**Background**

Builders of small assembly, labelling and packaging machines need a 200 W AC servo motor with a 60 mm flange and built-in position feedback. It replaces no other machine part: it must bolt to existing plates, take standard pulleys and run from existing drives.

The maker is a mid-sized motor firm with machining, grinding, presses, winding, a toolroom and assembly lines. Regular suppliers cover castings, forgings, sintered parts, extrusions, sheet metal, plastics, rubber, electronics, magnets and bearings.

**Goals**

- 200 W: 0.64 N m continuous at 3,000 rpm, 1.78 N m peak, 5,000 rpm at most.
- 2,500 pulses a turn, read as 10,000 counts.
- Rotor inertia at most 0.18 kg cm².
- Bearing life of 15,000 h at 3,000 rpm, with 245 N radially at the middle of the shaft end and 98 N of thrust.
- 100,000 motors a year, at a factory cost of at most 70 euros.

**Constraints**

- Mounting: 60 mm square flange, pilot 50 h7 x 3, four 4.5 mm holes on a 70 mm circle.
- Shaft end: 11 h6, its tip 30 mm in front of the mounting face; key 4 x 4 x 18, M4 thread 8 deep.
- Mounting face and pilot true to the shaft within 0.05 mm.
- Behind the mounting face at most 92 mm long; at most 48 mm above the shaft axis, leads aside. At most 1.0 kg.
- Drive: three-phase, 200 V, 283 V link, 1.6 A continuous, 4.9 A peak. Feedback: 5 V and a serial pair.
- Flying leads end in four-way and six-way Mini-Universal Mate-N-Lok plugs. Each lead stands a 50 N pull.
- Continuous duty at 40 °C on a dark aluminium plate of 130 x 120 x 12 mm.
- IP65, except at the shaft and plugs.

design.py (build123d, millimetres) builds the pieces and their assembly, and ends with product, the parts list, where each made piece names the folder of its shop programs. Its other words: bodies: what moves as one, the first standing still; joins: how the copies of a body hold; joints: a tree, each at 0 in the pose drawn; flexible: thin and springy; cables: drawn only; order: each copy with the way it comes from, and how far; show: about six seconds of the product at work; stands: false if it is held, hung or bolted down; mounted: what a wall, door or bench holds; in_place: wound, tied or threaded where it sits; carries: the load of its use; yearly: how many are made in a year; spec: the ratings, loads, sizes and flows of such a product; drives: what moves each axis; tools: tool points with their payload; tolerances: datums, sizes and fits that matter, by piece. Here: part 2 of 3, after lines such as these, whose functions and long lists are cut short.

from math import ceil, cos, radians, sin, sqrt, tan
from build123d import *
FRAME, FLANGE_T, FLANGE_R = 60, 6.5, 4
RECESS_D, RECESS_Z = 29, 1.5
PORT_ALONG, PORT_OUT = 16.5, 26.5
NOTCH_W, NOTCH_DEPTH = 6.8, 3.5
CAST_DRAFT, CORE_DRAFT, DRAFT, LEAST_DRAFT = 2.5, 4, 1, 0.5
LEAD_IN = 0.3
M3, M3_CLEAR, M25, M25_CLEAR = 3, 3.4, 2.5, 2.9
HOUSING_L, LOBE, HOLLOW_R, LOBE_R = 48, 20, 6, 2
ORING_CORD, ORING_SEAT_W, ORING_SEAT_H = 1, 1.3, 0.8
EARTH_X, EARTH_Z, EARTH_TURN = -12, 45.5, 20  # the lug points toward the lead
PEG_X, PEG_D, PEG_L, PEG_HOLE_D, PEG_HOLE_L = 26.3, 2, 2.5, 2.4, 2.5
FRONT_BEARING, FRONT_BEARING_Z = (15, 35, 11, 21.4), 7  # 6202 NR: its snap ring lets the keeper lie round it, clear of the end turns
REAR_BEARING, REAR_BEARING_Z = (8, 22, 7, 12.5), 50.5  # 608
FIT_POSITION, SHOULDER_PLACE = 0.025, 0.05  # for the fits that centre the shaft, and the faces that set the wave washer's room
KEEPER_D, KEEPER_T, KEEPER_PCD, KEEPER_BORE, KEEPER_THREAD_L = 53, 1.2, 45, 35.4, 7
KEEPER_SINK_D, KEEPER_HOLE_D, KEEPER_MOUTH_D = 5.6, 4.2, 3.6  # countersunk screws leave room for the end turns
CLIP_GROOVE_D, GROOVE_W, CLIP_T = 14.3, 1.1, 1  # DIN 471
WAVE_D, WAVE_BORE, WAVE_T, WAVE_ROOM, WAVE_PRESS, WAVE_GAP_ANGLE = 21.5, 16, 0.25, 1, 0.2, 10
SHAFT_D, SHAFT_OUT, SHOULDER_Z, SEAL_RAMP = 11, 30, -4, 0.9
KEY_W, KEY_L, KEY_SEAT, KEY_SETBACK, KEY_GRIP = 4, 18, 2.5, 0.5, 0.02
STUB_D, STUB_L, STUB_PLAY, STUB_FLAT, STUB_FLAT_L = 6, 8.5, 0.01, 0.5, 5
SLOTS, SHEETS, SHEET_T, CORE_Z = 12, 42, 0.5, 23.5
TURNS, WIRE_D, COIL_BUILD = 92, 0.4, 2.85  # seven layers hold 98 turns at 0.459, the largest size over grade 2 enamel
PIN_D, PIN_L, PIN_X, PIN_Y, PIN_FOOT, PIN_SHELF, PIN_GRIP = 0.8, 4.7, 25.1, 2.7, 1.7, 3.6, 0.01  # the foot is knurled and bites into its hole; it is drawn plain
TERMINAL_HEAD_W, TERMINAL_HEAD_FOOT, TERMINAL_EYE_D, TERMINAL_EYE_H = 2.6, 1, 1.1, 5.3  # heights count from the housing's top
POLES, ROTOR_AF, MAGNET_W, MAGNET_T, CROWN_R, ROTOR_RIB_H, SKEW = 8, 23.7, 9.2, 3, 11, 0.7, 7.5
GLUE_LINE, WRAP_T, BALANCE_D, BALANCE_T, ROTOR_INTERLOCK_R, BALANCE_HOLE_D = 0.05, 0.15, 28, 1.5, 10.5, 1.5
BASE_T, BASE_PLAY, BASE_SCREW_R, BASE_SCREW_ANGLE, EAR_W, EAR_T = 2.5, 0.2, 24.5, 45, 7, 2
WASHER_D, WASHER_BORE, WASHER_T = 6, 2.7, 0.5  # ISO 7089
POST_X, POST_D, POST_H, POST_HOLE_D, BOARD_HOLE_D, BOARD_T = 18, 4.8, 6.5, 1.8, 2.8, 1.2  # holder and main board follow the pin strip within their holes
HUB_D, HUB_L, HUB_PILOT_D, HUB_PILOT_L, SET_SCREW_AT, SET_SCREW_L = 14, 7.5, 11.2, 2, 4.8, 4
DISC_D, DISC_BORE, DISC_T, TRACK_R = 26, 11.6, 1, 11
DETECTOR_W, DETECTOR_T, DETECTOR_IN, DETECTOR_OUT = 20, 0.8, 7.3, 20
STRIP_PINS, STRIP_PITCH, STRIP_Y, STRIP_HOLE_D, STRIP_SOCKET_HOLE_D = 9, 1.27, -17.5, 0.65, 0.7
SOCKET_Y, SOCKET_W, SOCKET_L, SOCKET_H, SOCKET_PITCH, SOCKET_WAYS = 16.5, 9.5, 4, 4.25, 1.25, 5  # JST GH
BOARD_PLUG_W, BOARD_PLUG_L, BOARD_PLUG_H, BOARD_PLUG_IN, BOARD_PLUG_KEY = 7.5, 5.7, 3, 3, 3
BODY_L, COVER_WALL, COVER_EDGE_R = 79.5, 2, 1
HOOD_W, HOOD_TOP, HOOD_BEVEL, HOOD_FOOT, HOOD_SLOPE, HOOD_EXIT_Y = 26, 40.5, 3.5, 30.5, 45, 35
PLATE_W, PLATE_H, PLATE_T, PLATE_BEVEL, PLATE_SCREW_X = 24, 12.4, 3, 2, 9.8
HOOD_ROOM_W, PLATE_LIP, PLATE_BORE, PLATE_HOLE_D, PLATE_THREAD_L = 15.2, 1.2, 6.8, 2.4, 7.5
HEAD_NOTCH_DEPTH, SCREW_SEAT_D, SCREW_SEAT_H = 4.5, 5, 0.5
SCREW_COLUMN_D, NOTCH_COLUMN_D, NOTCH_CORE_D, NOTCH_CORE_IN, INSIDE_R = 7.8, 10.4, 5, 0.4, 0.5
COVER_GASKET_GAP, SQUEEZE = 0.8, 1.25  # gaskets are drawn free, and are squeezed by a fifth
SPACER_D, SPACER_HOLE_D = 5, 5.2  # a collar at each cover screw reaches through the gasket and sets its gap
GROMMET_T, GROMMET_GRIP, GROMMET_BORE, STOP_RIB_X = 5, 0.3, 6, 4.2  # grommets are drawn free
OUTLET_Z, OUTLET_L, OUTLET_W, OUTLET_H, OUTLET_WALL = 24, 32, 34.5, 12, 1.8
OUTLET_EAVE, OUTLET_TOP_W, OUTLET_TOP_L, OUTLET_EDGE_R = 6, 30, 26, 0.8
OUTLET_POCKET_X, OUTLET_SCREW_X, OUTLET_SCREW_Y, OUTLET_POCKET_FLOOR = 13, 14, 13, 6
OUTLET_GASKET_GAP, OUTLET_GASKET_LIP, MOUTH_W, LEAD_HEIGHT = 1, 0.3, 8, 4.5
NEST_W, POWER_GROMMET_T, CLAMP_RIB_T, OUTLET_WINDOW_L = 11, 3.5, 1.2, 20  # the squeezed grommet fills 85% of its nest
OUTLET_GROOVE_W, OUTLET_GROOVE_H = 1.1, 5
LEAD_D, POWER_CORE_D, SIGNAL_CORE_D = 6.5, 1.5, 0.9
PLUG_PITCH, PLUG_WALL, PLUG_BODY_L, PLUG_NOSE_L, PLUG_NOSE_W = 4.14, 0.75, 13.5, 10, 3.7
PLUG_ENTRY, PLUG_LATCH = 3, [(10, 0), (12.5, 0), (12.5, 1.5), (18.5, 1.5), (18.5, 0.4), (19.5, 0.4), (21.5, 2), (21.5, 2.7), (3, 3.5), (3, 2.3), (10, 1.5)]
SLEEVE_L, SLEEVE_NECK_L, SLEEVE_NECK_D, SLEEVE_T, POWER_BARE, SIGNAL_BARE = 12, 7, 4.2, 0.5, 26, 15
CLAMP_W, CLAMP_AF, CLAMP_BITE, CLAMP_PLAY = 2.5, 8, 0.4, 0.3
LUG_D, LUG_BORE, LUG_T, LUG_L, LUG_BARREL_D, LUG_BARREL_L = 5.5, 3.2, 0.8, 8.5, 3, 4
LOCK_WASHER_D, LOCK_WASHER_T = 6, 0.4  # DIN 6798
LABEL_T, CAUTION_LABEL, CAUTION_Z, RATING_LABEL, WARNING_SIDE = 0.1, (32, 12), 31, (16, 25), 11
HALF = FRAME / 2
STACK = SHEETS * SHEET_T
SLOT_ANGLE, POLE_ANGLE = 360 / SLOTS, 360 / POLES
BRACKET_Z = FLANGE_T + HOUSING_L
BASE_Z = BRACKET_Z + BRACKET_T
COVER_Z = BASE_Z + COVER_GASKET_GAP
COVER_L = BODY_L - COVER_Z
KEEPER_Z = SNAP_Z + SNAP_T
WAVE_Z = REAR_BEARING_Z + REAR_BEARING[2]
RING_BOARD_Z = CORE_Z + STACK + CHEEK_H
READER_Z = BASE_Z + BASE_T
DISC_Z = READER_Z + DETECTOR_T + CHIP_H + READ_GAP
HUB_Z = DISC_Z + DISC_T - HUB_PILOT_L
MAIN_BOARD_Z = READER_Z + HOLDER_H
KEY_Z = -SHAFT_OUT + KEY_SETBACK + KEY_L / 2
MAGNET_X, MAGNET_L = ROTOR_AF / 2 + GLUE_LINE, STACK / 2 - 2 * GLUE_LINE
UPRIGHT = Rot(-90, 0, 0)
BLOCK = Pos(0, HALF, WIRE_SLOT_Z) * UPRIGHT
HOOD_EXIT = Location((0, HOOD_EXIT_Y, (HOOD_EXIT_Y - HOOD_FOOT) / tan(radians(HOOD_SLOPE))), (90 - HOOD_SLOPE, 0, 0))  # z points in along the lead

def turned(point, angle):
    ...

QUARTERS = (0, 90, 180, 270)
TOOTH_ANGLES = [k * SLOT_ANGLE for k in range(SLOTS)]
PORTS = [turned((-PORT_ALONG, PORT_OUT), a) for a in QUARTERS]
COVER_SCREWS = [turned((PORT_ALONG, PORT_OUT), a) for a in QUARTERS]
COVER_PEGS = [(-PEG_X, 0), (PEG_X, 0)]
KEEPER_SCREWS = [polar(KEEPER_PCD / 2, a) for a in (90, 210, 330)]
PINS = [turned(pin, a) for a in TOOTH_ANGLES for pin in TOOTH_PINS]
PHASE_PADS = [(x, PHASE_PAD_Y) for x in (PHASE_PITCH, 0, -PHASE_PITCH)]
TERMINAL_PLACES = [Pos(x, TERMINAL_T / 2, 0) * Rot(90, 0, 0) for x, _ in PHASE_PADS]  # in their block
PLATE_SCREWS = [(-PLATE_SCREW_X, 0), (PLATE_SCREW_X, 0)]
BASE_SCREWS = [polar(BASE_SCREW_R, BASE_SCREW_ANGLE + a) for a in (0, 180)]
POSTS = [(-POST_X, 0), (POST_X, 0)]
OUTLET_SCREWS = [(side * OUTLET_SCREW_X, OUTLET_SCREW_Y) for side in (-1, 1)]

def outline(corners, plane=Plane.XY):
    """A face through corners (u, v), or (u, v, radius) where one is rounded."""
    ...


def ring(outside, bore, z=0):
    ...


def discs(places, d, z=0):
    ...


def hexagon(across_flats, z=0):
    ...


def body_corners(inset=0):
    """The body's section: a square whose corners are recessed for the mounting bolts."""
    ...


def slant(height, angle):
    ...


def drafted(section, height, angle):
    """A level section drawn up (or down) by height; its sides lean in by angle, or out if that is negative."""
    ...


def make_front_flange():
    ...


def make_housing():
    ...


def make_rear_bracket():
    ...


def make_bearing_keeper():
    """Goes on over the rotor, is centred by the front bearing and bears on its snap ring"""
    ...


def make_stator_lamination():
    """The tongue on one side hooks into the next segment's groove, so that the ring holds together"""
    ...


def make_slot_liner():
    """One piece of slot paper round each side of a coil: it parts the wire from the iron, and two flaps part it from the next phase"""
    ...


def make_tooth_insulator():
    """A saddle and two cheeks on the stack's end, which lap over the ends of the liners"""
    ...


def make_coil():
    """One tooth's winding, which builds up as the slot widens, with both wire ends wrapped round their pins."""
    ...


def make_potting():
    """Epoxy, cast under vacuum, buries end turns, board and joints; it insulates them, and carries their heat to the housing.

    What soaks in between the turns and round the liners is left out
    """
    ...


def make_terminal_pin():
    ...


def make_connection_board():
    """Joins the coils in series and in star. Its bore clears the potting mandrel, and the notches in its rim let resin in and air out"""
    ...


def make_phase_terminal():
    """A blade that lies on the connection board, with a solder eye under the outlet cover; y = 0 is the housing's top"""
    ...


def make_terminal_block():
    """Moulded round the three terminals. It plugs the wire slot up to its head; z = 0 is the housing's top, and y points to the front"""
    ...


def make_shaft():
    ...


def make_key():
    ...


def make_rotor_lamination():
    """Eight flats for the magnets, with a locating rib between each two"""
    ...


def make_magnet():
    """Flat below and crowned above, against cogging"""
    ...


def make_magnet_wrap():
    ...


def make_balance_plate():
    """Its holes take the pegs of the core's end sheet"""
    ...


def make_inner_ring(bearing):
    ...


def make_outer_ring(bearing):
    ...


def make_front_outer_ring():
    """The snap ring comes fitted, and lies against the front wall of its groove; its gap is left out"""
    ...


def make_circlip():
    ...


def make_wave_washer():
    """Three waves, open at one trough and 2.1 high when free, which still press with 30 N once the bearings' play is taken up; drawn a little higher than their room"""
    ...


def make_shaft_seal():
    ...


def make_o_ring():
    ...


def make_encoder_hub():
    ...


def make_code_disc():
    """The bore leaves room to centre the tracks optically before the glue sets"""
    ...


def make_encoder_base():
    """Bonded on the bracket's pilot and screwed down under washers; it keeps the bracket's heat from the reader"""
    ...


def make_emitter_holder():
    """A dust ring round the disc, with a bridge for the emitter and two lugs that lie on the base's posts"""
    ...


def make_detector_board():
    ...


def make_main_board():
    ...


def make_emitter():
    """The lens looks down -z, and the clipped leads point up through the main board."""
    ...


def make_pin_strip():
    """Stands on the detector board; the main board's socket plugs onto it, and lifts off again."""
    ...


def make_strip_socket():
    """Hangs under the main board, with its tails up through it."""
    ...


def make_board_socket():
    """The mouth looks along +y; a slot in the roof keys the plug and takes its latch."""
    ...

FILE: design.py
def make_board_plug():
    with BuildPart() as plug:
        Box(BOARD_PLUG_W, BOARD_PLUG_L, BOARD_PLUG_H, align=(Align.CENTER, Align.MIN, Align.CENTER))
        chamfer(plug.faces().sort_by(Axis.Y)[0].edges(), LEAD_IN)
        Box(BOARD_PLUG_KEY, BOARD_PLUG_L - 1, SOCKET_H / 2, align=(Align.CENTER, Align.MIN, Align.MIN))
        with BuildSketch(Plane.XZ.offset(-BOARD_PLUG_L)):
            with GridLocations(SOCKET_PITCH, 0, SOCKET_WAYS, 1):
                Rectangle(1, 1.2)
        extrude(amount=0.8, mode=Mode.SUBTRACT)
    return plug.part


# ---------------------------------------------------------------- covers
def hood_corners():
    side = HOOD_W / 2
    return [(-side, LOBE), (side, LOBE), (side, HOOD_TOP - HOOD_BEVEL, 1.5), (side - HOOD_BEVEL, HOOD_TOP, 1.5), (HOOD_BEVEL - side, HOOD_TOP, 1.5), (-side, HOOD_TOP - HOOD_BEVEL, 1.5)]


def hood_room(grow=0):
    """The passage through the hood, between the cheeks that take the lead plate's screws."""
    side, top = HOOD_ROOM_W / 2 + grow, HOOD_TOP - COVER_WALL + grow
    return [(-side, LOBE), (side, LOBE), (side, top, 1.5), (-side, top, 1.5)]


def cover_section(inset=0):
    """The outside, or with an inset the room."""
    with BuildSketch() as section:
        add(outline(body_corners(inset)))
        add(outline(hood_room(COVER_WALL - inset) if inset else hood_corners()))
    return section.sketch


def cover_columns():
    """The columns inside the cover's wall: round its own screws and round the notches."""
    with BuildSketch() as columns:
        add(discs(COVER_SCREWS, SCREW_COLUMN_D))
        add(discs(PORTS, NOTCH_COLUMN_D))
    return columns.sketch


def screw_holes(places, foot, seat):
    """Cored holes for M2.5 screws, narrowest under the head."""
    return drafted(discs(places, M25_CLEAR, seat), foot - seat, -LEAST_DRAFT)


def before_hood():
    """The room in front of the hood's sloping rim."""
    with BuildPart() as room:
        extrude(outline([(HOOD_FOOT, 0), (HOOD_FOOT + FRAME, 0), (HOOD_FOOT + FRAME, slant(FRAME, 90 - HOOD_SLOPE))], Plane.YZ), FRAME, both=True)
    return room.part


def grommet_stops():
    """Two ribs under the hood's roof, on whose sloping ends the grommet bears"""
    with BuildSketch() as ribs:
        with Locations((-STOP_RIB_X, HOOD_TOP), (STOP_RIB_X, HOOD_TOP)):
            RectangleRounded(CLAMP_RIB_T, HOOD_TOP - HALF + COVER_WALL, 0.4, align=(Align.CENTER, Align.MAX))
    with BuildPart() as stops:
        add(drafted(ribs.sketch, COVER_L, -LEAST_DRAFT))
        split(bisect_by=Plane(HOOD_EXIT).offset(GROMMET_T))
    return stops.part


def plate_screw_holes():
    """Square to the hood's sloping rim"""
    return HOOD_EXIT * extrude(discs(PLATE_SCREWS, POST_HOLE_D), PLATE_THREAD_L, mode=Mode.PRIVATE)


def make_encoder_cover():
    depth = COVER_L - COVER_WALL
    with BuildPart() as room:
        add(drafted(cover_section(COVER_WALL), depth, DRAFT))
        fillet(room.faces().sort_by(Axis.Z)[-1].edges(), INSIDE_R)
        add(drafted(cover_columns(), depth, -LEAST_DRAFT), mode=Mode.SUBTRACT)
        add(drafted(discs([(x * (1 + 0.8 / PEG_X), y) for x, y in COVER_PEGS], 2 * PEG_D), depth, -LEAST_DRAFT), mode=Mode.SUBTRACT)
        add(grommet_stops(), mode=Mode.SUBTRACT)
    with BuildPart() as cover:
        add(drafted(cover_section(), COVER_L, DRAFT))
        fillet(cover.faces().sort_by(Axis.Z)[-1].edges(), COVER_EDGE_R)
        extrude(discs(COVER_SCREWS, SCREW_SEAT_D, depth), COVER_WALL + SCREW_SEAT_H)
        add(room.part, mode=Mode.SUBTRACT)
        add(before_hood(), mode=Mode.SUBTRACT)
        add(plate_screw_holes(), mode=Mode.SUBTRACT)
        add(cover_notches(), mode=Mode.SUBTRACT)
        cores = [turned((NOTCH_CORE_IN - PORT_ALONG, PORT_OUT - NOTCH_CORE_IN), a) for a in QUARTERS]
        add(drafted(discs(cores, NOTCH_CORE_D), depth, DRAFT), mode=Mode.SUBTRACT)  # cores the columns out
        add(drafted(discs(COVER_SCREWS, SPACER_D), -COVER_GASKET_GAP, DRAFT))
        add(screw_holes(COVER_SCREWS, -COVER_GASKET_GAP, COVER_L + SCREW_SEAT_H), mode=Mode.SUBTRACT)
        extrude(discs(COVER_PEGS, PEG_D), -PEG_L)
        chamfer(cover.edges().group_by(Axis.Z)[0], LEAD_IN)
    return cover.part


def cover_notches():
    """Room for the heads of the bracket screws, open to both sides of the lobe."""
    x, y, out = NOTCH_W / 2 - PORT_ALONG, PORT_OUT - NOTCH_W / 2, NOTCH_W + 2
    with BuildPart() as notches:
        for a in QUARTERS:
            add(drafted(outline([(*turned((x, y), a), NOTCH_W / 2), turned((x, y + out), a), turned((x - out, y + out), a), turned((x - out, y), a)]), HEAD_NOTCH_DEPTH, 3))
    return notches.part


def make_cover_gasket():
    """Runs under the cover's rim and the grommet's foot, inside the bracket screws"""
    with BuildPart() as gasket:
        with BuildSketch():
            add(outline(body_corners()))
            add(outline(body_corners(COVER_WALL + 0.5)), mode=Mode.SUBTRACT)
            add(cover_columns())
            add(outline(body_corners(0.2)), mode=Mode.INTERSECT)
            add(cover_notches().faces().group_by(Axis.Z)[0], mode=Mode.SUBTRACT)
            add(discs(COVER_SCREWS, SPACER_HOLE_D), mode=Mode.SUBTRACT)
        extrude(amount=COVER_GASKET_GAP * SQUEEZE)
    return gasket.part


def make_encoder_grommet():
    """Closes the hood's sloping mouth between the lead plate and the stop ribs, and its foot presses on the gasket; z runs in along the lead"""
    with BuildPart() as tunnel:
        add(drafted(outline(hood_room(GROMMET_GRIP), Plane.XY.offset(-GROMMET_GRIP)), COVER_L / 1.5, DRAFT))
    low = (HOOD_EXIT.inverse() * Pos(0, HALF - COVER_WALL, 0)).position.Y
    with BuildPart() as grommet:
        with Locations((0, low, -GROMMET_GRIP)):
            Box(HOOD_W, HOOD_W, GROMMET_T + GROMMET_GRIP, align=(Align.CENTER, Align.MIN, Align.MIN))
        add(HOOD_EXIT.inverse() * tunnel.part, mode=Mode.INTERSECT)
        extrude(hexagon(CLAMP_AF, PLATE_LIP - PLATE_T), CLAMP_W, mode=Mode.SUBTRACT)
        Hole(GROMMET_BORE / 2)
    return grommet.part


def make_lead_plate():
    """Screwed over the hood's mouth. The lead's clamp lies in its hexagon pocket, which takes pull and twist; z runs in along the lead."""
    side, top = PLATE_W / 2, PLATE_H / 2
    half = [(side, -top, 1.5), (side, top - 1.5 * PLATE_BEVEL, 1.5), (side - PLATE_BEVEL, top, 1.5)]
    with BuildPart() as plate:
        add(drafted(outline(half + [(-x, y, r) for x, y, r in half[::-1]]), -PLATE_T, 2 * DRAFT))
        fillet(plate.faces().sort_by(Axis.Z)[0].edges(), INSIDE_R)
        add(drafted(hexagon(CLAMP_AF + CLAMP_PLAY), PLATE_LIP - PLATE_T, DRAFT), mode=Mode.SUBTRACT)
        Hole(PLATE_BORE / 2)
        with Locations(*PLATE_SCREWS):
            Hole(PLATE_HOLE_D / 2)
    return plate.part


def outlet_body(inset=0):
    """The outlet cover's outside, or with an inset its inside: upright to the eaves, then bevelled at the sides and back."""
    top, lean = OUTLET_H - inset, slant(OUTLET_EAVE, DRAFT)
    end = OUTLET_L - 2 * inset  # the back wall is double, so that it seals in front of the bracket's seam
    rows = [(0, OUTLET_W / 2 - inset, inset, end),
            (OUTLET_EAVE - inset / 3, OUTLET_W / 2 - inset - lean, inset + lean, end - lean),
            (top, OUTLET_TOP_W / 2 - 0.7 * inset, inset + slant(top, DRAFT), OUTLET_TOP_L - 0.4 * inset)]
    with BuildPart() as body:
        extrude(outline([(x, z) for z, x, _, _ in rows] + [(-x, z) for z, x, _, _ in rows[::-1]], Plane.XZ), -OUTLET_L)
        extrude(outline([(back, z) for z, _, _, back in rows] + [(front, z) for z, _, front, _ in rows[::-2]], Plane.YZ), OUTLET_W, both=True, mode=Mode.INTERSECT)
        fillet(body.edges().filter_by(lambda e: e.center().Z > 0.1), 0.5 if inset else OUTLET_EDGE_R)
    return body.part


def outlet_pockets(width, z, x=OUTLET_POCKET_X):
    with BuildSketch(Plane.XY.offset(z)) as pockets:
        for side in (-1, 1):
            SlotCenterPoint((side * OUTLET_W / 2, OUTLET_SCREW_Y), (side * x, OUTLET_SCREW_Y), width)
    return pockets.sketch


def outlet_groove():
    """Cores the double back wall out from below"""
    with BuildSketch() as groove:
        with Locations((0, OUTLET_L - OUTLET_WALL)):
            SlotOverall(OUTLET_W - 2 * OUTLET_WALL, OUTLET_GROOVE_W)
    return drafted(groove.sketch, OUTLET_GROOVE_H, DRAFT)


def arch(width, y):
    """An opening for the power lead, open downward."""
    flare = width / 2 + slant(LEAD_HEIGHT, 2 * DRAFT)
    with BuildSketch(Plane.XZ.offset(-y)) as opening:
        with BuildLine():
            Polyline((-width / 2, LEAD_HEIGHT), (-flare, 0), (flare, 0), (width / 2, LEAD_HEIGHT))
            CenterArc((0, LEAD_HEIGHT), width / 2, 0, 180)
        make_face()
    return opening.sketch


def make_outlet_cover():
    rib = OUTLET_WALL + GROMMET_T
    nest, back, cage = NEST_W / 2, rib + CLAMP_RIB_T, (CLAMP_AF + CLAMP_PLAY) / 2
    stop = back + CLAMP_W + CLAMP_PLAY
    with BuildPart() as room:
        add(outlet_body(OUTLET_WALL))
        add(drafted(outlet_pockets(NOTCH_W + 3, OUTLET_POCKET_FLOOR - OUTLET_WALL), OUTLET_H, -DRAFT), mode=Mode.SUBTRACT)
        add(drafted(outlet_pockets(SCREW_COLUMN_D, 0, OUTLET_SCREW_X), OUTLET_POCKET_FLOOR, -DRAFT), mode=Mode.SUBTRACT)  # screw bosses
        extrude(outline([(nest, 0), (nest + CLAMP_RIB_T, 0), (nest + CLAMP_RIB_T, back, 1), (-nest - CLAMP_RIB_T, back, 1), (-nest - CLAMP_RIB_T, 0), (-nest, 0),
                         (-nest, rib, 0.5), (nest, rib, 0.5)]), OUTLET_H, taper=-LEAST_DRAFT, mode=Mode.SUBTRACT)  # the grommet's nest
        extrude(outline([(cage, rib + INSIDE_R), (cage + CLAMP_RIB_T, rib + INSIDE_R), (cage + CLAMP_RIB_T, stop + CLAMP_RIB_T, 1), (-cage - CLAMP_RIB_T, stop + CLAMP_RIB_T, 1),
                         (-cage - CLAMP_RIB_T, rib + INSIDE_R), (-cage, rib + INSIDE_R), (-cage, stop, 0.3), (cage, stop, 0.3)]),
                OUTLET_H, taper=-LEAST_DRAFT, mode=Mode.SUBTRACT)  # a cage that holds the clamp against pull, push and twist
    with BuildPart() as cover:
        add(outlet_body())
        add(room.part, mode=Mode.SUBTRACT)
        add(drafted(outlet_pockets(NOTCH_W, OUTLET_POCKET_FLOOR), OUTLET_H, -DRAFT), mode=Mode.SUBTRACT)
        add(drafted(discs(OUTLET_SCREWS, SPACER_D), -OUTLET_GASKET_GAP, DRAFT))
        add(outlet_groove(), mode=Mode.SUBTRACT)
        add(screw_holes(OUTLET_SCREWS, -OUTLET_GASKET_GAP, OUTLET_POCKET_FLOOR), mode=Mode.SUBTRACT)
        extrude(arch(MOUTH_W, 0), -2 * OUTLET_WALL, mode=Mode.SUBTRACT)
        extrude(arch(LEAD_D, rib - 1), rib - stop - CLAMP_RIB_T - 2, mode=Mode.SUBTRACT)
    return cover.part


def make_outlet_gasket():
    """A frame under the outlet cover, with a saddle that fills the mouth below the lead; z = 0 is the housing's top."""
    thick, band = OUTLET_GASKET_GAP * SQUEEZE, OUTLET_WALL + GROMMET_T + CLAMP_RIB_T
    with BuildSketch() as window:
        with Locations((0, band)):
            RectangleRounded(OUTLET_W - 2 * OUTLET_WALL, OUTLET_WINDOW_L, 1, align=(Align.CENTER, Align.MIN))
        add(outlet_pockets(SCREW_COLUMN_D, 0, OUTLET_SCREW_X), mode=Mode.SUBTRACT)
    with BuildPart() as gasket:
        with BuildSketch():
            with Locations((0, OUTLET_L / 2)):
                RectangleRounded(OUTLET_W + 2 * OUTLET_GASKET_LIP, OUTLET_L + 2 * OUTLET_GASKET_LIP, 1)
            add(window.sketch, mode=Mode.SUBTRACT)
            add(discs(OUTLET_SCREWS, SPACER_HOLE_D), mode=Mode.SUBTRACT)
        extrude(amount=thick)
        with BuildSketch(Plane.XZ.offset(-OUTLET_WALL)):
            Rectangle(MOUTH_W, LEAD_HEIGHT, align=(Align.CENTER, Align.MIN))
            with Locations((0, OUTLET_GASKET_GAP + LEAD_HEIGHT)):
                Circle(LEAD_D / 2, mode=Mode.SUBTRACT)
        extrude(amount=OUTLET_WALL - OUTLET_GASKET_LIP)
    return gasket.part


def make_power_grommet():
    """Taller and wider than its nest, so that the outlet cover squeezes it onto the lead; z runs along the lead"""
    with BuildPart() as grommet:
        with BuildSketch():
            with Locations((0, -LEAD_HEIGHT)):
                RectangleRounded(NEST_W + 2 * GROMMET_GRIP, OUTLET_H - OUTLET_WALL + 2 * GROMMET_GRIP, INSIDE_R, align=(Align.CENTER, Align.MIN))
            Circle(GROMMET_BORE / 2, mode=Mode.SUBTRACT)
        extrude(amount=POWER_GROMMET_T)
    return grommet.part


# ---------------------------------------------------------------- lead fittings and labels
def make_lead_clamp():
    """A ferrule crimped to a hexagon on the jacket, so that neither pull, push nor twist reaches the joints"""
    with BuildPart() as clamp:
        extrude(hexagon(CLAMP_AF), CLAMP_W)
        revolve(outline([(0, 0), (LEAD_D / 2, 0), (LEAD_D / 2 - CLAMP_BITE, CLAMP_W / 2), (LEAD_D / 2, CLAMP_W), (0, CLAMP_W)], Plane.XZ), Axis.Z, mode=Mode.SUBTRACT)
    return clamp.part


def make_lead_sleeve():
    """Shrunk over the jacket's end, which lies at y = 0, and onto the cores."""
    inside = [(LEAD_D / 2, -SLEEVE_L), (LEAD_D / 2, 0), (SLEEVE_NECK_D / 2, 2), (SLEEVE_NECK_D / 2, SLEEVE_NECK_L)]
    with BuildPart() as sleeve:
        revolve(outline(inside + [(r + SLEEVE_T, y) for r, y in inside[::-1]]), Axis.Y)
    return sleeve.part


def make_earth_lug():
    with BuildPart() as lug:
        with BuildSketch():
            Circle(LUG_D / 2)
            Rectangle(LUG_L, LUG_BARREL_D - 1, align=(Align.MIN, Align.CENTER))
            Circle(LUG_BORE / 2, mode=Mode.SUBTRACT)
        extrude(amount=LUG_T)
        with BuildSketch(Plane.YZ.offset(LUG_L)):
            with Locations((0, LUG_T + POWER_CORE_D / 2 + 0.1)):
                add(ring(LUG_BARREL_D, POWER_CORE_D))
        extrude(amount=-LUG_BARREL_L)
    return lug.part


def make_lock_washer():
    """Its teeth are drawn pressed flat"""
    with BuildPart() as washer:
        with BuildSketch():
            add(ring(LOCK_WASHER_D, LUG_BORE))
            with PolarLocations(LOCK_WASHER_D / 2, 9):
                Rectangle(1.4, 0.3, mode=Mode.SUBTRACT)
        extrude(amount=LOCK_WASHER_T)
    return washer.part


def plug_ways(columns):
    """(x, z) of each way, from the plug's middle."""
    return [((k - (columns - 1) / 2) * PLUG_PITCH, row * PLUG_PITCH / 2) for row in (1, -1) for k in range(columns)]


def make_plug(columns):
    """Wires enter at y = 0; each contact has its own nose, the first one keyed, and the latch lies on top."""
    top, end = PLUG_PITCH + PLUG_WALL, PLUG_BODY_L + PLUG_NOSE_L
    with BuildPart() as plug:
        with BuildSketch(Plane.XZ):
            RectangleRounded(columns * PLUG_PITCH + 2 * PLUG_WALL, 2 * top, 0.5)
        extrude(amount=-PLUG_BODY_L)
        with BuildSketch(Plane.XZ):
            for k, way in enumerate(plug_ways(columns)):
                with Locations(way):
                    RectangleRounded(PLUG_NOSE_W, PLUG_NOSE_W, 0.4 if k else 1.4)
        extrude(amount=-end)
        for y, depth in ((0, -PLUG_ENTRY), (end, PLUG_NOSE_L - 2)):
            with BuildSketch(Plane.XZ.offset(-y)):
                add(discs(plug_ways(columns), PLUG_NOSE_W - 1))
            extrude(amount=depth, mode=Mode.SUBTRACT)
        extrude(outline([(y, top + z) for y, z in PLUG_LATCH], Plane.YZ), PLUG_NOSE_W / 2, both=True)
    return plug.part

def make_label(size):
    with BuildPart() as label:
        with BuildSketch():
            RectangleRounded(*size, 0.5)
        extrude(amount=LABEL_T)
    return label.part


def make_warning_label():
    with BuildPart() as label:
        with BuildSketch() as plan:
            RegularPolygon(WARNING_SIDE / sqrt(3), 3, rotation=90)
            fillet(plan.vertices(), 0.4)
        extrude(amount=LABEL_T)
    return label.part


# ---------------------------------------------------------------- screws
def make_screw(d, length, head_d, head_h, crown, key=None):
    """A head rounded by crown, with a hexagon socket for that key or else a cross recess."""
    with BuildPart() as screw:
        revolve(outline([(0, -length), (0.38 * d, -length), (d / 2, 0.12 * d - length), (d / 2, 0), (head_d / 2, 0), (head_d / 2, head_h, crown), (0, head_h)], Plane.XZ), Axis.Z)
        with BuildSketch(Plane.XY.offset(head_h)):
            if key:
                RegularPolygon(key / 2, 6, major_radius=False)
            else:
                Rectangle(d, d / 4)
                Rectangle(d / 4, d)
        extrude(amount=-0.55 * head_h, mode=Mode.SUBTRACT)
    return screw.part


def make_keeper_screw():
    """ISO 10642 M2.5 x 6; the top of its head is at z = 0."""
    length, cone = 6, (KEEPER_SINK_D - M25) / 2
    with BuildPart() as screw:
        revolve(outline([(0, -length), (0.4 * M25, -length), (M25 / 2, 0.1 * M25 - length), (M25 / 2, -cone), (KEEPER_SINK_D / 2, 0), (0, 0)], Plane.XZ), Axis.Z)
        extrude(hexagon(1.5), -1.1, mode=Mode.SUBTRACT)
    return screw.part


def make_base_washer():
    with BuildPart() as washer:
        extrude(ring(WASHER_D, WASHER_BORE), WASHER_T)
    return washer.part


def make_set_screw():
    with BuildPart() as screw:
        Cylinder(M3 / 2, SET_SCREW_L, align=(Align.CENTER, Align.CENTER, Align.MAX))
        chamfer(screw.edges().sort_by(Axis.Z)[0], 0.36)
        extrude(hexagon(1.5), -1.2, mode=Mode.SUBTRACT)
    return screw.part


# ---------------------------------------------------------------- places in the product
MOTOR = Plane(origin=(0, 0, HALF), x_dir=(-1, 0, 0), z_dir=(0, 1, 0)).location


def at(z, x=0, y=0, turn=0):
    return MOTOR * Location((x, y, z), (0, 0, turn))


OUTLET = Pos(0, OUTLET_Z, FRAME + OUTLET_GASKET_GAP)
POWER_EXIT = at(OUTLET_Z + OUTLET_WALL, 0, HALF + OUTLET_GASKET_GAP + LEAD_HEIGHT)
ENCODER_EXIT = at(COVER_Z) * HOOD_EXIT
POWER_CLAMP_AT = GROMMET_T + CLAMP_RIB_T + CLAMP_PLAY / 2
ROTOR_HALVES = [at(CORE_Z + STACK / 2, turn=way * SKEW / 2) * Rot(flip, 0, 0) for way, flip in ((-1, 180), (1, 0))]  # back to back
EARTH_LUG = at(EARTH_Z, EARTH_X, HALF) * UPRIGHT * Rot(0, 0, EARTH_TURN)
SOCKET = at(MAIN_BOARD_Z + BOARD_T + SOCKET_H / 2, 0, SOCKET_Y, 180)
BOARD_PLUG = SOCKET * Pos(0, SOCKET_L / 2 - BOARD_PLUG_IN, 0)
POWER_PLUG = Pos(-36, 144, PLUG_PITCH + PLUG_WALL)  # both plugs lie on the floor behind the motor
ENCODER_PLUG = Pos(-54, 150, PLUG_PITCH + PLUG_WALL)
RIGHT_SIDE, LEFT_SIDE = Plane.YZ.location, Rot(0, 0, 180) * Plane.YZ.location

if __name__ == "__main__":
    stator_lamination, rotor_lamination, insulator, coil = make_stator_lamination(), make_rotor_lamination(), make_tooth_insulator(), make_coil()
    pin, magnet, balance_plate, o_ring, clamp = make_terminal_pin(), make_magnet(), make_balance_plate(), make_o_ring(), make_lead_clamp()
    liner, terminal, washer = make_slot_liner(), make_phase_terminal(), make_base_washer()
    body_screw, keeper_screw, base_screw = make_screw(M3, 10, 5.5, 3, 0.3, key=2.5), make_keeper_screw(), make_screw(M25, 6, 4.5, 2.5, 0.25, key=2)
    cover_screw, outlet_screw, board_screw = make_screw(M25, 25, 5, 2.1, 1.1), make_screw(M25, 10, 5, 2.1, 1.1), make_screw(2.2, 9.5, 4.2, 1.8, 0.8)
    assembly = Compound(children=[
        at(0) * make_front_flange(),  # Front flange-1
        at(FLANGE_T) * make_housing(),  # Housing-1
        at(BRACKET_Z) * make_rear_bracket(),  # Rear bracket-1
        *[at(NOTCH_DEPTH, *p) * Rot(180, 0, 0) * body_screw for p in PORTS],  # Flange screw
        *[at(BASE_Z, *p) * body_screw for p in PORTS],  # Bracket screw
        *[at(z) * o_ring for z in (FLANGE_T + ORING_SEAT_H / 2, BRACKET_Z - ORING_SEAT_H / 2)],  # O-ring
        *[at(CORE_Z + k * SHEET_T, turn=a) * stator_lamination for a in TOOTH_ANGLES for k in range(SHEETS)],  # Stator lamination
        *[at(CORE_Z + STACK / 2, turn=a) * Rot(flip, 0, 0) * liner for a in TOOTH_ANGLES for flip in (0, 180)],  # Slot liner
        *[at(z, turn=a) * Rot(flip, 0, 0) * insulator for a in TOOTH_ANGLES for z, flip in ((CORE_Z, 180), (CORE_Z + STACK, 0))],  # Tooth insulator
        *[at(CORE_Z + STACK / 2, turn=a) * coil for a in TOOTH_ANGLES],  # Coil
        *[at(CORE_Z + STACK + PIN_FOOT, *p) * pin for p in PINS],  # Terminal pin
        at(0) * make_potting(),  # Potting-1
        at(RING_BOARD_Z) * make_connection_board(),  # Connection board-1
        *[MOTOR * BLOCK * place * terminal for place in TERMINAL_PLACES],  # Phase terminal
        MOTOR * BLOCK * make_terminal_block(),  # Terminal block-1
        at(0) * make_shaft(),  # Shaft-1
        at(KEY_Z, 0, SHAFT_D / 2 - KEY_SEAT) * make_key(),  # Key-1
        *[half * Pos(0, 0, k * SHEET_T) * rotor_lamination for half in ROTOR_HALVES for k in range(SHEETS // 2)],  # Rotor lamination
        *[half * Rot(0, 0, k * POLE_ANGLE) * Pos(MAGNET_X, 0, GLUE_LINE) * magnet for half in ROTOR_HALVES for k in range(POLES)],  # Magnet
        at(CORE_Z) * make_magnet_wrap(),  # Magnet wrap-1
        *[half * Pos(0, 0, STACK / 2) * balance_plate for half in ROTOR_HALVES],  # Balance plate
        at(FRONT_BEARING_Z) * make_inner_ring(FRONT_BEARING),  # Front bearing inner-1
        at(FRONT_BEARING_Z) * make_front_outer_ring(),  # Front bearing outer-1
        at(REAR_BEARING_Z) * make_inner_ring(REAR_BEARING),  # Rear bearing inner-1
        at(REAR_BEARING_Z) * make_outer_ring(REAR_BEARING),  # Rear bearing outer-1
        at(FRONT_BEARING_Z - CLIP_T) * make_circlip(),  # Circlip-1
        at(KEEPER_Z) * make_bearing_keeper(),  # Bearing keeper-1
        *[at(KEEPER_Z + KEEPER_T, *p) * keeper_screw for p in KEEPER_SCREWS],  # Keeper screw
        at(WAVE_Z - WAVE_PRESS / 2) * make_wave_washer(),  # Wave washer-1
        at(RECESS_Z) * make_shaft_seal(),  # Shaft seal-1
        at(BASE_Z) * make_encoder_base(),  # Encoder base-1
        *[at(BASE_Z + EAR_T, *p) * washer for p in BASE_SCREWS],  # Base washer
        *[at(BASE_Z + EAR_T + WASHER_T, *p) * base_screw for p in BASE_SCREWS],  # Base screw
        at(READER_Z) * make_detector_board(),  # Detector board-1
        at(READER_Z + DETECTOR_T, 0, STRIP_Y) * make_pin_strip(),  # Pin strip-1
        at(HUB_Z) * make_encoder_hub(),  # Encoder hub-1
        at(HUB_Z + SET_SCREW_AT, 0, STUB_D / 2 - STUB_FLAT + SET_SCREW_L) * UPRIGHT * make_set_screw(),  # Set screw-1
        at(DISC_Z) * make_code_disc(),  # Code disc-1
        at(READER_Z) * make_emitter_holder(),  # Emitter holder-1
        at(MAIN_BOARD_Z, 0, STRIP_Y) * make_strip_socket(),  # Strip socket-1
        at(MAIN_BOARD_Z, 0, -TRACK_R) * make_emitter(),  # Emitter-1
        at(MAIN_BOARD_Z) * make_main_board(),  # Main board-1
        *[at(MAIN_BOARD_Z + BOARD_T, *p) * board_screw for p in POSTS],  # Board screw
        SOCKET * make_board_socket(),  # Board socket-1
        BOARD_PLUG * make_board_plug(),  # Board plug-1
        at(BASE_Z) * make_cover_gasket(),  # Cover gasket-1
        at(COVER_Z) * make_encoder_cover(),  # Encoder cover-1
        ENCODER_EXIT * make_encoder_grommet(),  # Encoder grommet-1
        ENCODER_EXIT * make_lead_plate(),  # Lead plate-1
        *[ENCODER_EXIT * Pos(*p, -PLATE_T) * Rot(180, 0, 0) * board_screw for p in PLATE_SCREWS],  # Plate screw
        *[at(BODY_L + SCREW_SEAT_H, *p) * cover_screw for p in COVER_SCREWS],  # Cover screw
        Pos(0, OUTLET_Z, FRAME) * make_outlet_gasket(),  # Outlet gasket-1
        OUTLET * make_outlet_cover(),  # Outlet cover-1
        *[OUTLET * Pos(*p, OUTLET_POCKET_FLOOR) * outlet_screw for p in OUTLET_SCREWS],  # Outlet screw
        POWER_EXIT * make_power_grommet(),  # Power grommet-1
        *[place * clamp for place in (POWER_EXIT * Pos(0, 0, POWER_CLAMP_AT) * Rot(0, 0, 90), ENCODER_EXIT * Pos(0, 0, PLATE_LIP - PLATE_T))],  # Lead clamp
        EARTH_LUG * make_earth_lug(),  # Earth lug-1
        EARTH_LUG * Pos(0, 0, LUG_T) * make_lock_washer(),  # Lock washer-1
        EARTH_LUG * Pos(0, 0, LUG_T + LOCK_WASHER_T) * make_screw(M3, 5, 5.6, 2.4, 1.2),  # Earth screw-1
        *[plug * Pos(0, -bare, 0) * make_lead_sleeve() for plug, bare in ((POWER_PLUG, POWER_BARE), (ENCODER_PLUG, SIGNAL_BARE))],  # Lead sleeve
        POWER_PLUG * make_plug(2),  # Power plug-1
        ENCODER_PLUG * make_plug(3),  # Encoder plug-1
        Pos(HALF, CAUTION_Z, HALF) * RIGHT_SIDE * make_label(CAUTION_LABEL),  # Caution label-1
        Pos(-HALF, FLANGE_T + HOUSING_L / 2, HALF) * LEFT_SIDE * make_warning_label(),  # Warning label-1
        Pos(-HALF, COVER_Z, HALF) * Rot(0, 0, -DRAFT) * Pos(0, COVER_L / 2, 0) * LEFT_SIDE * make_label(RATING_LABEL),  # Rating label-1
    ])


# ---------------------------------------------------------------- the product
FRONT, REAR, ABOVE, BELOW = [0, -1, 0], [0, 1, 0], [0, 0, 1], [0, 0, -1]


def copies(name, count, first=1):
    return [f"{name}-{k}" for k in range(first, first + count)]


def put(names, way, travel):
    return {"put": [names] if isinstance(names, str) else names, "from": way, "travel": travel}


def segment_sheets(k):
    return copies("Stator lamination", SHEETS, k * SHEETS + 1)


def interlocks(sheets):
    return [[a, b, "press"] for a, b in zip(sheets, sheets[1:])]


def segment_joins(k):
    """The pegs hold the sheets of a segment together; the potting bonds liners, insulators and coil to it."""
    sheets, coil = segment_sheets(k), f"Coil-{k + 1}"
    (front, rear), liners, pins = (copies(name, 2, 2 * k + 1) for name in ("Tooth insulator", "Slot liner", "Terminal pin"))
    return [*interlocks(sheets), *[[sheet, "Housing-1", "glue"] for sheet in sheets[ceil(GROOVE_W / SHEET_T):]], [front, sheets[0], "glue"], [rear, sheets[-1], "glue"],
            *[[coil, other, "glue"] for other in (front, rear, *liners, "Potting-1")],
            *[[pin, other, how] for pin in pins for other, how in ((rear, "press"), (coil, "solder"), ("Connection board-1", "solder"))]]


def segment_steps(k):
    """The sheets are stacked in the die. The liners' flaps stand open for winding, and are then folded shut; they are drawn shut"""
    (front, rear), liners, pins = (copies(name, 2, 2 * k + 1) for name in ("Tooth insulator", "Slot liner", "Terminal pin"))
    return {"group": f"segment {k + 1}", "steps": [*[put(sheet, REAR, 5) for sheet in segment_sheets(k)], put(liners, REAR, 30), put(front, FRONT, 20), put(rear, REAR, 20),
                                                   put(pins, REAR, 10), {"put": [f"Coil-{k + 1}"], "in_place": "wound"}]}


def via(place, point, way):
    """A cable's point and direction, given in the coordinates of a place."""
    start = (place * Pos(*point)).position
    return ["stator", list(start), list((place * Pos(*point) * Pos(*way)).position - start)]


def cable(d, colour, *points):
    return {"d": d, "finish": f"{colour} rubber", "through": list(points)}


def fit(d, z, size):
    """A diameter round the shaft's axis, with its limits."""
    return {"at": [0, 0, z], "d": d, "size": size, "position": FIT_POSITION}


def bearing_fit(nominal, drawn_over, z, limits):
    return fit(nominal + drawn_over, z, [round(limit - drawn_over, 3) for limit in limits])


def end_face(d, z):
    """A face square to the shaft, named by a diameter that lies on it."""
    return {"at": [d / 2, 0, z], "place": SHOULDER_PLACE}


WORLD, IN, OUT = Pos(0, 0, 0), (0, 0, 1), (0, 0, -1)
POWER_JACKET_IN, ENCODER_JACKET_IN = POWER_CLAMP_AT + CLAMP_W + CLAMP_RIB_T + 0.5, GROMMET_T + 1
HOOD_FRONT = via(ENCODER_EXIT, (0, 0, 0), OUT)[2]
POWER_RUN = [((-15.5, 7.5, 65), (-1, -0.05, -0.15)), ((-25, 9.5, 61.5), (-0.75, 0.4, -0.5)), ((-36, 29, 42), (-0.2, 0.8, -0.55)), ((-39, 50.5, 26.5), (-0.05, 0.8, -0.6))]
ENCODER_RUN = [((0, 53, 75), (-0.05, -0.75, 0.65)), ((-4.5, 37.5, 82), (-0.5, -0.85, 0.1)), ((-20, 24.5, 75.5), (-0.75, -0.2, -0.65)), ((-31, 26, 62), (-0.5, 0.3, -0.8)),
               ((-42.5, 39.5, 44), (-0.45, 0.7, -0.55)), ((-54, 93.5, 10), (0, 0.95, -0.35))]
SERVICE_LOOP = [(at(73.5, 4, 22.5, 55), 0.35), (at(74.5, 12.5, 11.5, 0), 0), (at(74.5, 6.5, 5.5, -90), 0)]  # (place, rise): the cover lifts off while its lead is plugged in
POWER_COLOURS, POWER_LAY = ("red", "white", "blue", "green"), [(1.6, 0), (0, 1.6), (-1.6, 0), (0, -1.6)]
SIGNAL_COLOURS, SIGNAL_LAY = ("white", "black", "light blue", "purple", "grey"), [(2 - k, 0) for k in range(SOCKET_WAYS)]
JACKETS = [cable(LEAD_D, "black", *[via(exit_place, (0, 0, z), OUT) for z in (inside, inside - CLAMP_W, -outside)], *[via(WORLD, *p) for p in run],
                 via(plug, (0, -bare - SLEEVE_L, 0), REAR), via(plug, (0, -bare, 0), REAR))
           for exit_place, inside, outside, run, plug, bare in ((POWER_EXIT, POWER_JACKET_IN, OUTLET_WALL, POWER_RUN, POWER_PLUG, POWER_BARE),
                                                                (ENCODER_EXIT, ENCODER_JACKET_IN, PLATE_T, ENCODER_RUN, ENCODER_PLUG, SIGNAL_BARE))]
PHASE_CORES = [cable(POWER_CORE_D, colour, via(POWER_EXIT, (*lay, POWER_JACKET_IN), IN), via(MOTOR * BLOCK * place, (0, TERMINAL_EYE_H, 0), IN))
               for colour, lay, place in zip(POWER_COLOURS, POWER_LAY, TERMINAL_PLACES)]
EARTH_CORE = cable(POWER_CORE_D, POWER_COLOURS[-1], via(POWER_EXIT, (*POWER_LAY[-1], POWER_JACKET_IN), IN),
                   via(EARTH_LUG, (LUG_L, 0, LUG_T + POWER_CORE_D / 2 + 0.1), (-1, 0, 0)))
SIGNAL_CORES = [cable(SIGNAL_CORE_D, colour, via(ENCODER_EXIT, (*lay, ENCODER_JACKET_IN), IN), *[via(place, (*lay, 0), (0, -1, rise)) for place, rise in SERVICE_LOOP],
                      via(BOARD_PLUG, (lay[0] * SOCKET_PITCH, BOARD_PLUG_L - 0.4, 0), (0, -1, 0)))
                for colour, lay in zip(SIGNAL_COLOURS, SIGNAL_LAY)]
PLUG_CORES = [cable(d, colour, *[via(plug, (k * x, y, k * z), REAR) for k, y in ((bunch, -bare), (bunch, SLEEVE_NECK_L - bare), (1, 0), (1, PLUG_ENTRY))])
              for d, colours, plug, columns, bare, bunch in ((POWER_CORE_D, POWER_COLOURS, POWER_PLUG, 2, POWER_BARE, 0.45),
                                                             (SIGNAL_CORE_D, SIGNAL_COLOURS, ENCODER_PLUG, 3, SIGNAL_BARE, 0.35))
              for colour, (x, z) in zip(colours, plug_ways(columns))]
FRONT_SHEETS, REAR_SHEETS = (copies("Rotor lamination", SHEETS // 2, first) for first in (1, SHEETS // 2 + 1))
FRONT_MAGNETS, REAR_MAGNETS = (copies("Magnet", POLES, first) for first in (1, POLES + 1))
TERMINALS = copies("Phase terminal", len(PHASE_PADS))

product = {
    "name": "AC servo motor, 60 mm flange, 200 W",
    "yearly": 100000,
    "pieces": {
        "Front flange": {"folder": "front_flange", "material": "aluminium A380", "finish": "aluminium"},
        "Housing": {"folder": "housing", "material": "aluminium 6063-T6", "finish": "aluminium"},
        "Rear bracket": {"folder": "rear_bracket", "material": "aluminium A380", "finish": "aluminium"},
        "Bearing keeper": {"folder": "bearing_keeper", "material": "steel DC01", "finish": "zinc steel"},
        "Stator lamination": {"folder": "stator_lamination", "material": "electrical steel M400-50A", "finish": "steel"},
        "Tooth insulator": {"folder": "tooth_insulator", "material": "PPS-GF40", "finish": "#d8cfb8 plastic"},
        "Terminal pin": {"folder": "terminal_pin", "material": "brass C260", "finish": "tin"},
        "Connection board": {"folder": "connection_board", "material": "FR4", "finish": "green plastic"},
        "Phase terminal": {"folder": "phase_terminal", "material": "brass C260", "finish": "tin"},
        "Terminal block": {"folder": "terminal_block", "material": "PPS-GF40", "finish": "dark grey plastic"},
        "Shaft": {"folder": "shaft", "material": "steel C45", "finish": "steel"},
        "Rotor lamination": {"folder": "rotor_lamination", "material": "electrical steel M400-50A", "finish": "steel"},
        "Balance plate": {"folder": "balance_plate", "material": "brass C260", "finish": "brass"},
        "Encoder hub": {"folder": "encoder_hub", "material": "aluminium 6061-T6", "finish": "aluminium"},
        "Encoder base": {"folder": "encoder_base", "material": "PPS-GF40", "finish": "dark grey plastic"},
        "Emitter holder": {"folder": "emitter_holder", "material": "PBT-GF30 V0", "finish": "black plastic"},
        "Detector board": {"folder": "detector_board", "material": "FR4", "finish": "green plastic"},
        "Main board": {"folder": "main_board", "material": "FR4", "finish": "green plastic"},
        "Encoder cover": {"folder": "encoder_cover", "material": "PBT-GF30 V0", "finish": "black plastic"},
        "Cover gasket": {"folder": "cover_gasket", "material": "silicone", "finish": "black rubber"},
        "Encoder grommet": {"folder": "encoder_grommet", "material": "silicone", "finish": "black rubber"},
        "Lead plate": {"folder": "lead_plate", "material": "PBT-GF30 V0", "finish": "black plastic"},
        "Outlet cover": {"folder": "outlet_cover", "material": "PBT-GF30 V0", "finish": "black plastic"},
        "Outlet gasket": {"folder": "outlet_gasket", "material": "silicone", "finish": "#dfe2e2 plastic"},
        "Power grommet": {"folder": "power_grommet", "material": "silicone", "finish": "black rubber"},
        "Coil": {"bought": f"enamelled copper winding wire {WIRE_D} grade 2, {TURNS} turns on a motor stator tooth", "material": "copper", "finish": "copper", "grams": 6.8},
        "Slot liner": {"bought": "motor slot insulation paper NMN 0.2, class F, slit to 23.6", "material": "aramid paper", "finish": "#f0ead8 plastic", "grams": 0.12},  # the inserter cuts and creases it
        "Potting": {"bought": "two-part epoxy potting resin, heat conducting", "material": "epoxy resin", "finish": "#9a6a2e plastic", "grams": 17},
        "Magnet": {"bought": "motor rotor magnet NdFeB N42SH 9.2 x 3 x 10.4, crowned, nickel plated", "material": "NdFeB", "finish": "nickel", "grams": 1.9},
        "Magnet wrap": {"bought": "glass fibre banding tape 0.15 x 21, epoxy impregnated", "material": "glass fibre", "finish": "#c9b877 plastic", "grams": 0.6},
        "Key": {"bought": "parallel key DIN 6885 A 4x4x18", "material": "steel C45", "finish": "steel", "grams": 2.1},
        # Both bearings are shielded and greased for life, and have C3 clearance for their tight journals
        "Front bearing inner": {"bought": "deep groove ball bearing 6202 ZZ NR C3, 15x35x11, with snap ring", "material": "bearing steel 100Cr6", "finish": "steel", "grams": 14},
        "Front bearing outer": {"bought": "deep groove ball bearing 6202 ZZ NR C3, 15x35x11, with snap ring", "material": "bearing steel 100Cr6", "finish": "steel", "grams": 34},
        "Rear bearing inner": {"bought": "BEARING 608"},
        "Rear bearing outer": {"bought": "BEARING 608"},
        "Circlip": {"bought": "circlip DIN 471 15x1", "material": "spring steel", "finish": "blackened steel", "grams": 0.7, "flexible": True},
        "Wave washer": {"bought": "wave spring washer 16 x 21.5 x 0.25 for 608, gap type, free height 2.1, 30 N at 1.3", "material": "spring steel", "finish": "blackened steel", "grams": 0.3, "flexible": True},
        "Shaft seal": {"bought": "radial shaft lip seal G 12x18x3 FKM", "material": "rubber FKM", "finish": "black rubber", "grams": 0.9},
        "O-ring": {"bought": "ORING 55x1", "material": "rubber FKM"},
        "Code disc": {"bought": "glass code disc 26 x 1 for iC-PT2613H, 1250 lines with index and 8-pole commutation tracks", "material": "glass", "finish": "clear", "grams": 1.1},
        "Emitter": {"bought": "infrared encoder LED iC-TL85, TO-46 with collimating lens, 850 nm, 20 mA, 125 C", "material": "glass", "finish": "nickel", "grams": 0.3},
        "Pin strip": {"bought": "board-to-board connector pair 1 x 9, pitch 1.27: stacking pin header and socket", "material": "PA6", "finish": "black plastic", "grams": 0.3},
        "Strip socket": {"bought": "board-to-board connector pair 1 x 9, pitch 1.27: stacking pin header and socket", "material": "PA6", "finish": "black plastic", "grams": 0.2},
        "Board socket": {"bought": "connector pair JST GH 5-way: side-entry header SM05B-GHS-TB, latching plug GHR-05V-S", "material": "PA6", "finish": "white plastic", "grams": 0.2},
        "Board plug": {"bought": "connector pair JST GH 5-way: side-entry header SM05B-GHS-TB, latching plug GHR-05V-S", "material": "PA6", "finish": "white plastic", "grams": 0.2},
        "Power plug": {"bought": "plug Mini-Universal Mate-N-Lok 4-way 172167-1 with pins, 600 V 9 A", "material": "PA6", "finish": "#ece8dc plastic", "grams": 2.5},
        "Encoder plug": {"bought": "plug Mini-Universal Mate-N-Lok 6-way 172168-1 with pins", "material": "PA6", "finish": "#ece8dc plastic", "grams": 3.2},
        "Lead clamp": {"bought": "strain relief cable clamp, hexagon crimp ferrule for 6.5 cable", "material": "brass", "finish": "tin", "grams": 0.6},
        "Lead sleeve": {"bought": "heat-shrink cable sleeve 8/4 x 19", "material": "polyolefin", "finish": "black rubber", "grams": 0.2},
        "Earth lug": {"bought": "earth ring terminal M3, 0.5 to 1.5 mm2", "material": "copper", "finish": "tin", "grams": 0.4},
        "Lock washer": {"bought": "serrated lock washer DIN 6798 A 3.2", "material": "spring steel", "finish": "zinc steel", "grams": 0.06},
        "Caution label": {"bought": "self-adhesive polyester label 32 x 12", "material": "PET", "finish": "#b4b8ba plastic", "grams": 0.05},
        "Rating label": {"bought": "self-adhesive polyester label 16 x 25", "material": "PET", "finish": "white plastic", "grams": 0.05},
        "Warning label": {"bought": "self-adhesive polyester label, triangle 11", "material": "PET", "finish": "#e8dc50 plastic", "grams": 0.01},
        # Every metric screw but the earth screw has a thread-locking patch
        "Flange screw": {"bought": "ISO4762 M3x10", "finish": "blackened steel"},
        "Bracket screw": {"bought": "ISO4762 M3x10", "finish": "blackened steel"},
        "Keeper screw": {"bought": "ISO10642 M2.5x6"},
        "Base screw": {"bought": "ISO4762 M2.5x6"},
        "Base washer": {"bought": "ISO7089 M2.5"},  # captive on its screw
        "Cover screw": {"bought": "ISO7045 M2.5x25", "finish": "blackened steel"},
        "Outlet screw": {"bought": "ISO7045 M2.5x10", "finish": "blackened steel"},
        "Earth screw": {"bought": "ISO7045 M3x5"},
        "Board screw": {"bought": "TAPPING 2.2x9.5"},
        "Plate screw": {"bought": "TAPPING 2.2x9.5", "finish": "blackened steel"},
        "Set screw": {"bought": "ISO4026 M3x4"},
    },
    "bodies": {
        "stator": ["Housing-1"],
        "rotor": ["Shaft-1", "Key-1", *FRONT_SHEETS, *REAR_SHEETS, *FRONT_MAGNETS, *REAR_MAGNETS, "Magnet wrap-1", *copies("Balance plate", 2),
                  "Front bearing inner-1", "Rear bearing inner-1", "Circlip-1", "Encoder hub-1", "Set screw-1", "Code disc-1"],
    },
    "joins": [
        *[join for k in range(SLOTS) for join in segment_joins(k)],
        *interlocks(FRONT_SHEETS), *interlocks(REAR_SHEETS),
        *[[name, "Shaft-1", "press"] for name in (*FRONT_SHEETS, *REAR_SHEETS, *copies("Balance plate", 2), "Front bearing inner-1", "Rear bearing inner-1", "Key-1")],
        # Each magnet is keyed between two ribs and bonded to all sheets of its half; only its bonds to the plate and the wrap are listed
        *[[name, other, "glue"] for names, plate in zip((FRONT_MAGNETS, REAR_MAGNETS), copies("Balance plate", 2)) for name in names for other in (plate, "Magnet wrap-1")],
        *[[name, other, how] for name in TERMINALS for other, how in (("Terminal block-1", "overmould"), ("Connection board-1", "solder"))],
        *[["Potting-1", name, "glue"] for name in ("Housing-1", "Connection board-1", "Terminal block-1")],
        ["Front bearing outer-1", "Front flange-1", "glue"],  # retaining compound, against creep; the keeper takes the thrust
        ["Circlip-1", "Shaft-1", "snap"],
        ["Shaft seal-1", "Front flange-1", "press"],
        ["Code disc-1", "Encoder hub-1", "glue"],
        ["Encoder base-1", "Rear bracket-1", "glue"],
        ["Detector board-1", "Encoder base-1", "glue"],
        ["Pin strip-1", "Detector board-1", "solder"],
        *[[name, "Main board-1", "solder"] for name in ("Strip socket-1", "Emitter-1", "Board socket-1")],
        ["Caution label-1", "Housing-1", "glue"], ["Warning label-1", "Housing-1", "glue"], ["Rating label-1", "Encoder cover-1", "glue"],
    ],
    "joints": [{"name": "shaft", "type": "hinge", "on": "stator", "moves": "rotor", "at": [0, FRONT_BEARING_Z, HALF], "axis": FRONT}],
    # Direct drive to 5000 rpm. All twelve coils and sixteen magnets make the torque; one of each is named
    "drives": [{"joint": "shaft", "by": ["Coil-1", "Magnet-1"], "rated": 0.64, "peak": 1.78, "speed": 30000, "brake": False}],
    "tools": [{"on": "Shaft-1", "at": [0, -SHAFT_OUT / 2, HALF], "payload_kg": 25}],
    # Power: the outside drive gives 200 V three-phase, 1.6 A rated and 4.9 A peak, through the four-way plug and 0.5 mm2 cores:
    #   U red, V white and W blue to three terminals under the outlet cover, and on through the connection board to the coils; earth to its own screw on the housing.
    # Encoder: the drive gives 5 V, 0.1 A, through the six-way plug: 5 V white, 0 V black, the RS-485 pair and the shield go to the main board,
    #   which makes 3.3 V for itself. The pin strip takes 5 V to the detector board, and brings back the six tracks and the emitter's regulated current.
    # Both leads bear the heat of frame and terminals: ETFE cores for 150 C and 600 V, in jackets of cross-linked polyolefin for 125 C.
    # There is no brake and no fan: the heat leaves through housing and flange. Fuses, overload model and stop circuit are the drive's and its contactor's.
    # The cores run on unbroken inside their jackets, the earth core is green and yellow, and the grey one is the shield's sleeved drain wire
    "cables": [*JACKETS, *PHASE_CORES, EARTH_CORE, *SIGNAL_CORES, *PLUG_CORES],
    "order": [
        *[segment_steps(k) for k in range(SLOTS)],
        *[put(f"@segment {k + 1}", REAR, 40) for k in range(SLOTS)],
        put("Housing-1", FRONT, 60),  # at 140 C, up to its step
        put("Connection board-1", REAR, 15),
        {"group": "terminals", "steps": [{"put": TERMINALS}, put("Terminal block-1", BELOW, 20)]},  # moulded round them
        put("@terminals", ABOVE, 20),
        {"put": ["Potting-1"], "in_place": "poured"},  # rear up, round a mandrel that fills the teeth's bore, with the earth thread plugged
        put("O-ring-2", REAR, 10),
        {"group": "bracket", "steps": [{"put": ["Rear bracket-1"]}, put("Wave washer-1", FRONT, 15)]},
        put("@bracket", REAR, 20),
        put(copies("Bracket screw", 4), REAR, 20),
        put("O-ring-1", FRONT, 10),

        {"group": "rotor", "steps": [
            {"put": ["Shaft-1"]},
            # Each half goes on as one stack, clocked to the key seat in a jig
            *[put(names, REAR, 55) for names in ("Balance plate-1", *FRONT_SHEETS[::-1], FRONT_MAGNETS, *REAR_SHEETS, REAR_MAGNETS)],
            put("Balance plate-2", REAR, 35),
            {"put": ["Magnet wrap-1"], "in_place": "wound"},  # then cured, balanced by drilling the plates, and magnetised; the plates are drawn undrilled
            put(["Rear bearing inner-1", "Rear bearing outer-1"], REAR, 30),
            put(["Front bearing inner-1", "Front bearing outer-1"], FRONT, 55),
            put("Circlip-1", FRONT, 45),
            put("Front flange-1", FRONT, 55),
            put("Bearing keeper-1", REAR, 60),
            put(copies("Keeper screw", 3), REAR, 60)]},
        put("@rotor", FRONT, 80),
        put(copies("Flange screw", 4), FRONT, 20),
        put("Shaft seal-1", FRONT, 40),
        # The power lead comes with grommet and clamp on it. Its cores are soldered into the terminals' eyes, and the cover anchors it at once.
        *[put(name, ABOVE, 15) for name in ("Outlet gasket-1", "Earth lug-1", "Lock washer-1", "Earth screw-1", "Power grommet-1", "Lead clamp-1")],
        put("Outlet cover-1", ABOVE, 20),
        put(copies("Outlet screw", 2), ABOVE, 25),
        put("Encoder base-1", REAR, 25),
        put(copies("Base washer", 2), REAR, 25),
        put(copies("Base screw", 2), REAR, 25),
        {"group": "detector", "steps": [{"put": ["Detector board-1"]}, put("Pin strip-1", REAR, 15)]},
        put("@detector", REAR, 15),  # a camera sets the chip to the running shaft's axis, and the glue is cured by light
        {"group": "disc", "steps": [{"put": ["Encoder hub-1"]}, put("Code disc-1", FRONT, 15)]},  # centred on an arbor of the stub's size with the set screw tight, so that the play cancels
        put("@disc", REAR, 20),
        put("Set screw-1", ABOVE, 30),
        put("Emitter holder-1", REAR, 20),
        {"group": "main board", "steps": [{"put": ["Main board-1"]}, put("Board socket-1", REAR, 10), put(["Emitter-1", "Strip socket-1"], FRONT, 10)]},
        put("@main board", REAR, 15),
        put(copies("Board screw", 2), REAR, 20),  # the motor is then spun, and the main board stores the angle from the index to the phase voltage
        put("Cover gasket-1", REAR, 25),
        put("Board plug-1", BELOW, 8),  # its lead is already through plate, grommet and cover, which hang aside on the service loop
        {"group": "cover", "steps": [{"put": ["Encoder cover-1"]}, put("Encoder grommet-1", FRONT, 20), put("Lead clamp-2", HOOD_FRONT, 10), put("Lead plate-1", HOOD_FRONT, 10),
                                     put(copies("Plate screw", 2), HOOD_FRONT, 15)]},
        put("@cover", REAR, 30),
        put(copies("Cover screw", 4), REAR, 35),
        put("Key-1", ABOVE, 10),
        put("Caution label-1", [1, 0, 0], 5),
        put(["Warning label-1", "Rating label-1"], [-1, 0, 0], 5),
        put(copies("Lead sleeve", 2), REAR, 25),
        put(["Power plug-1", "Encoder plug-1"], REAR, 20),
    ],
    "show": [{"move": {"shaft": 90}, "seconds": 0.8}, {"move": {"shaft": 180}, "seconds": 0.8}, {"move": {"shaft": -180}, "seconds": 1.4},
             {"move": {"shaft": 1080}, "seconds": 3, "steady": True}],
    "carries": [{"on": ["Shaft-1"], "newtons": 245}],
    "stands": False,
    "mounted": ["Front flange-1"],
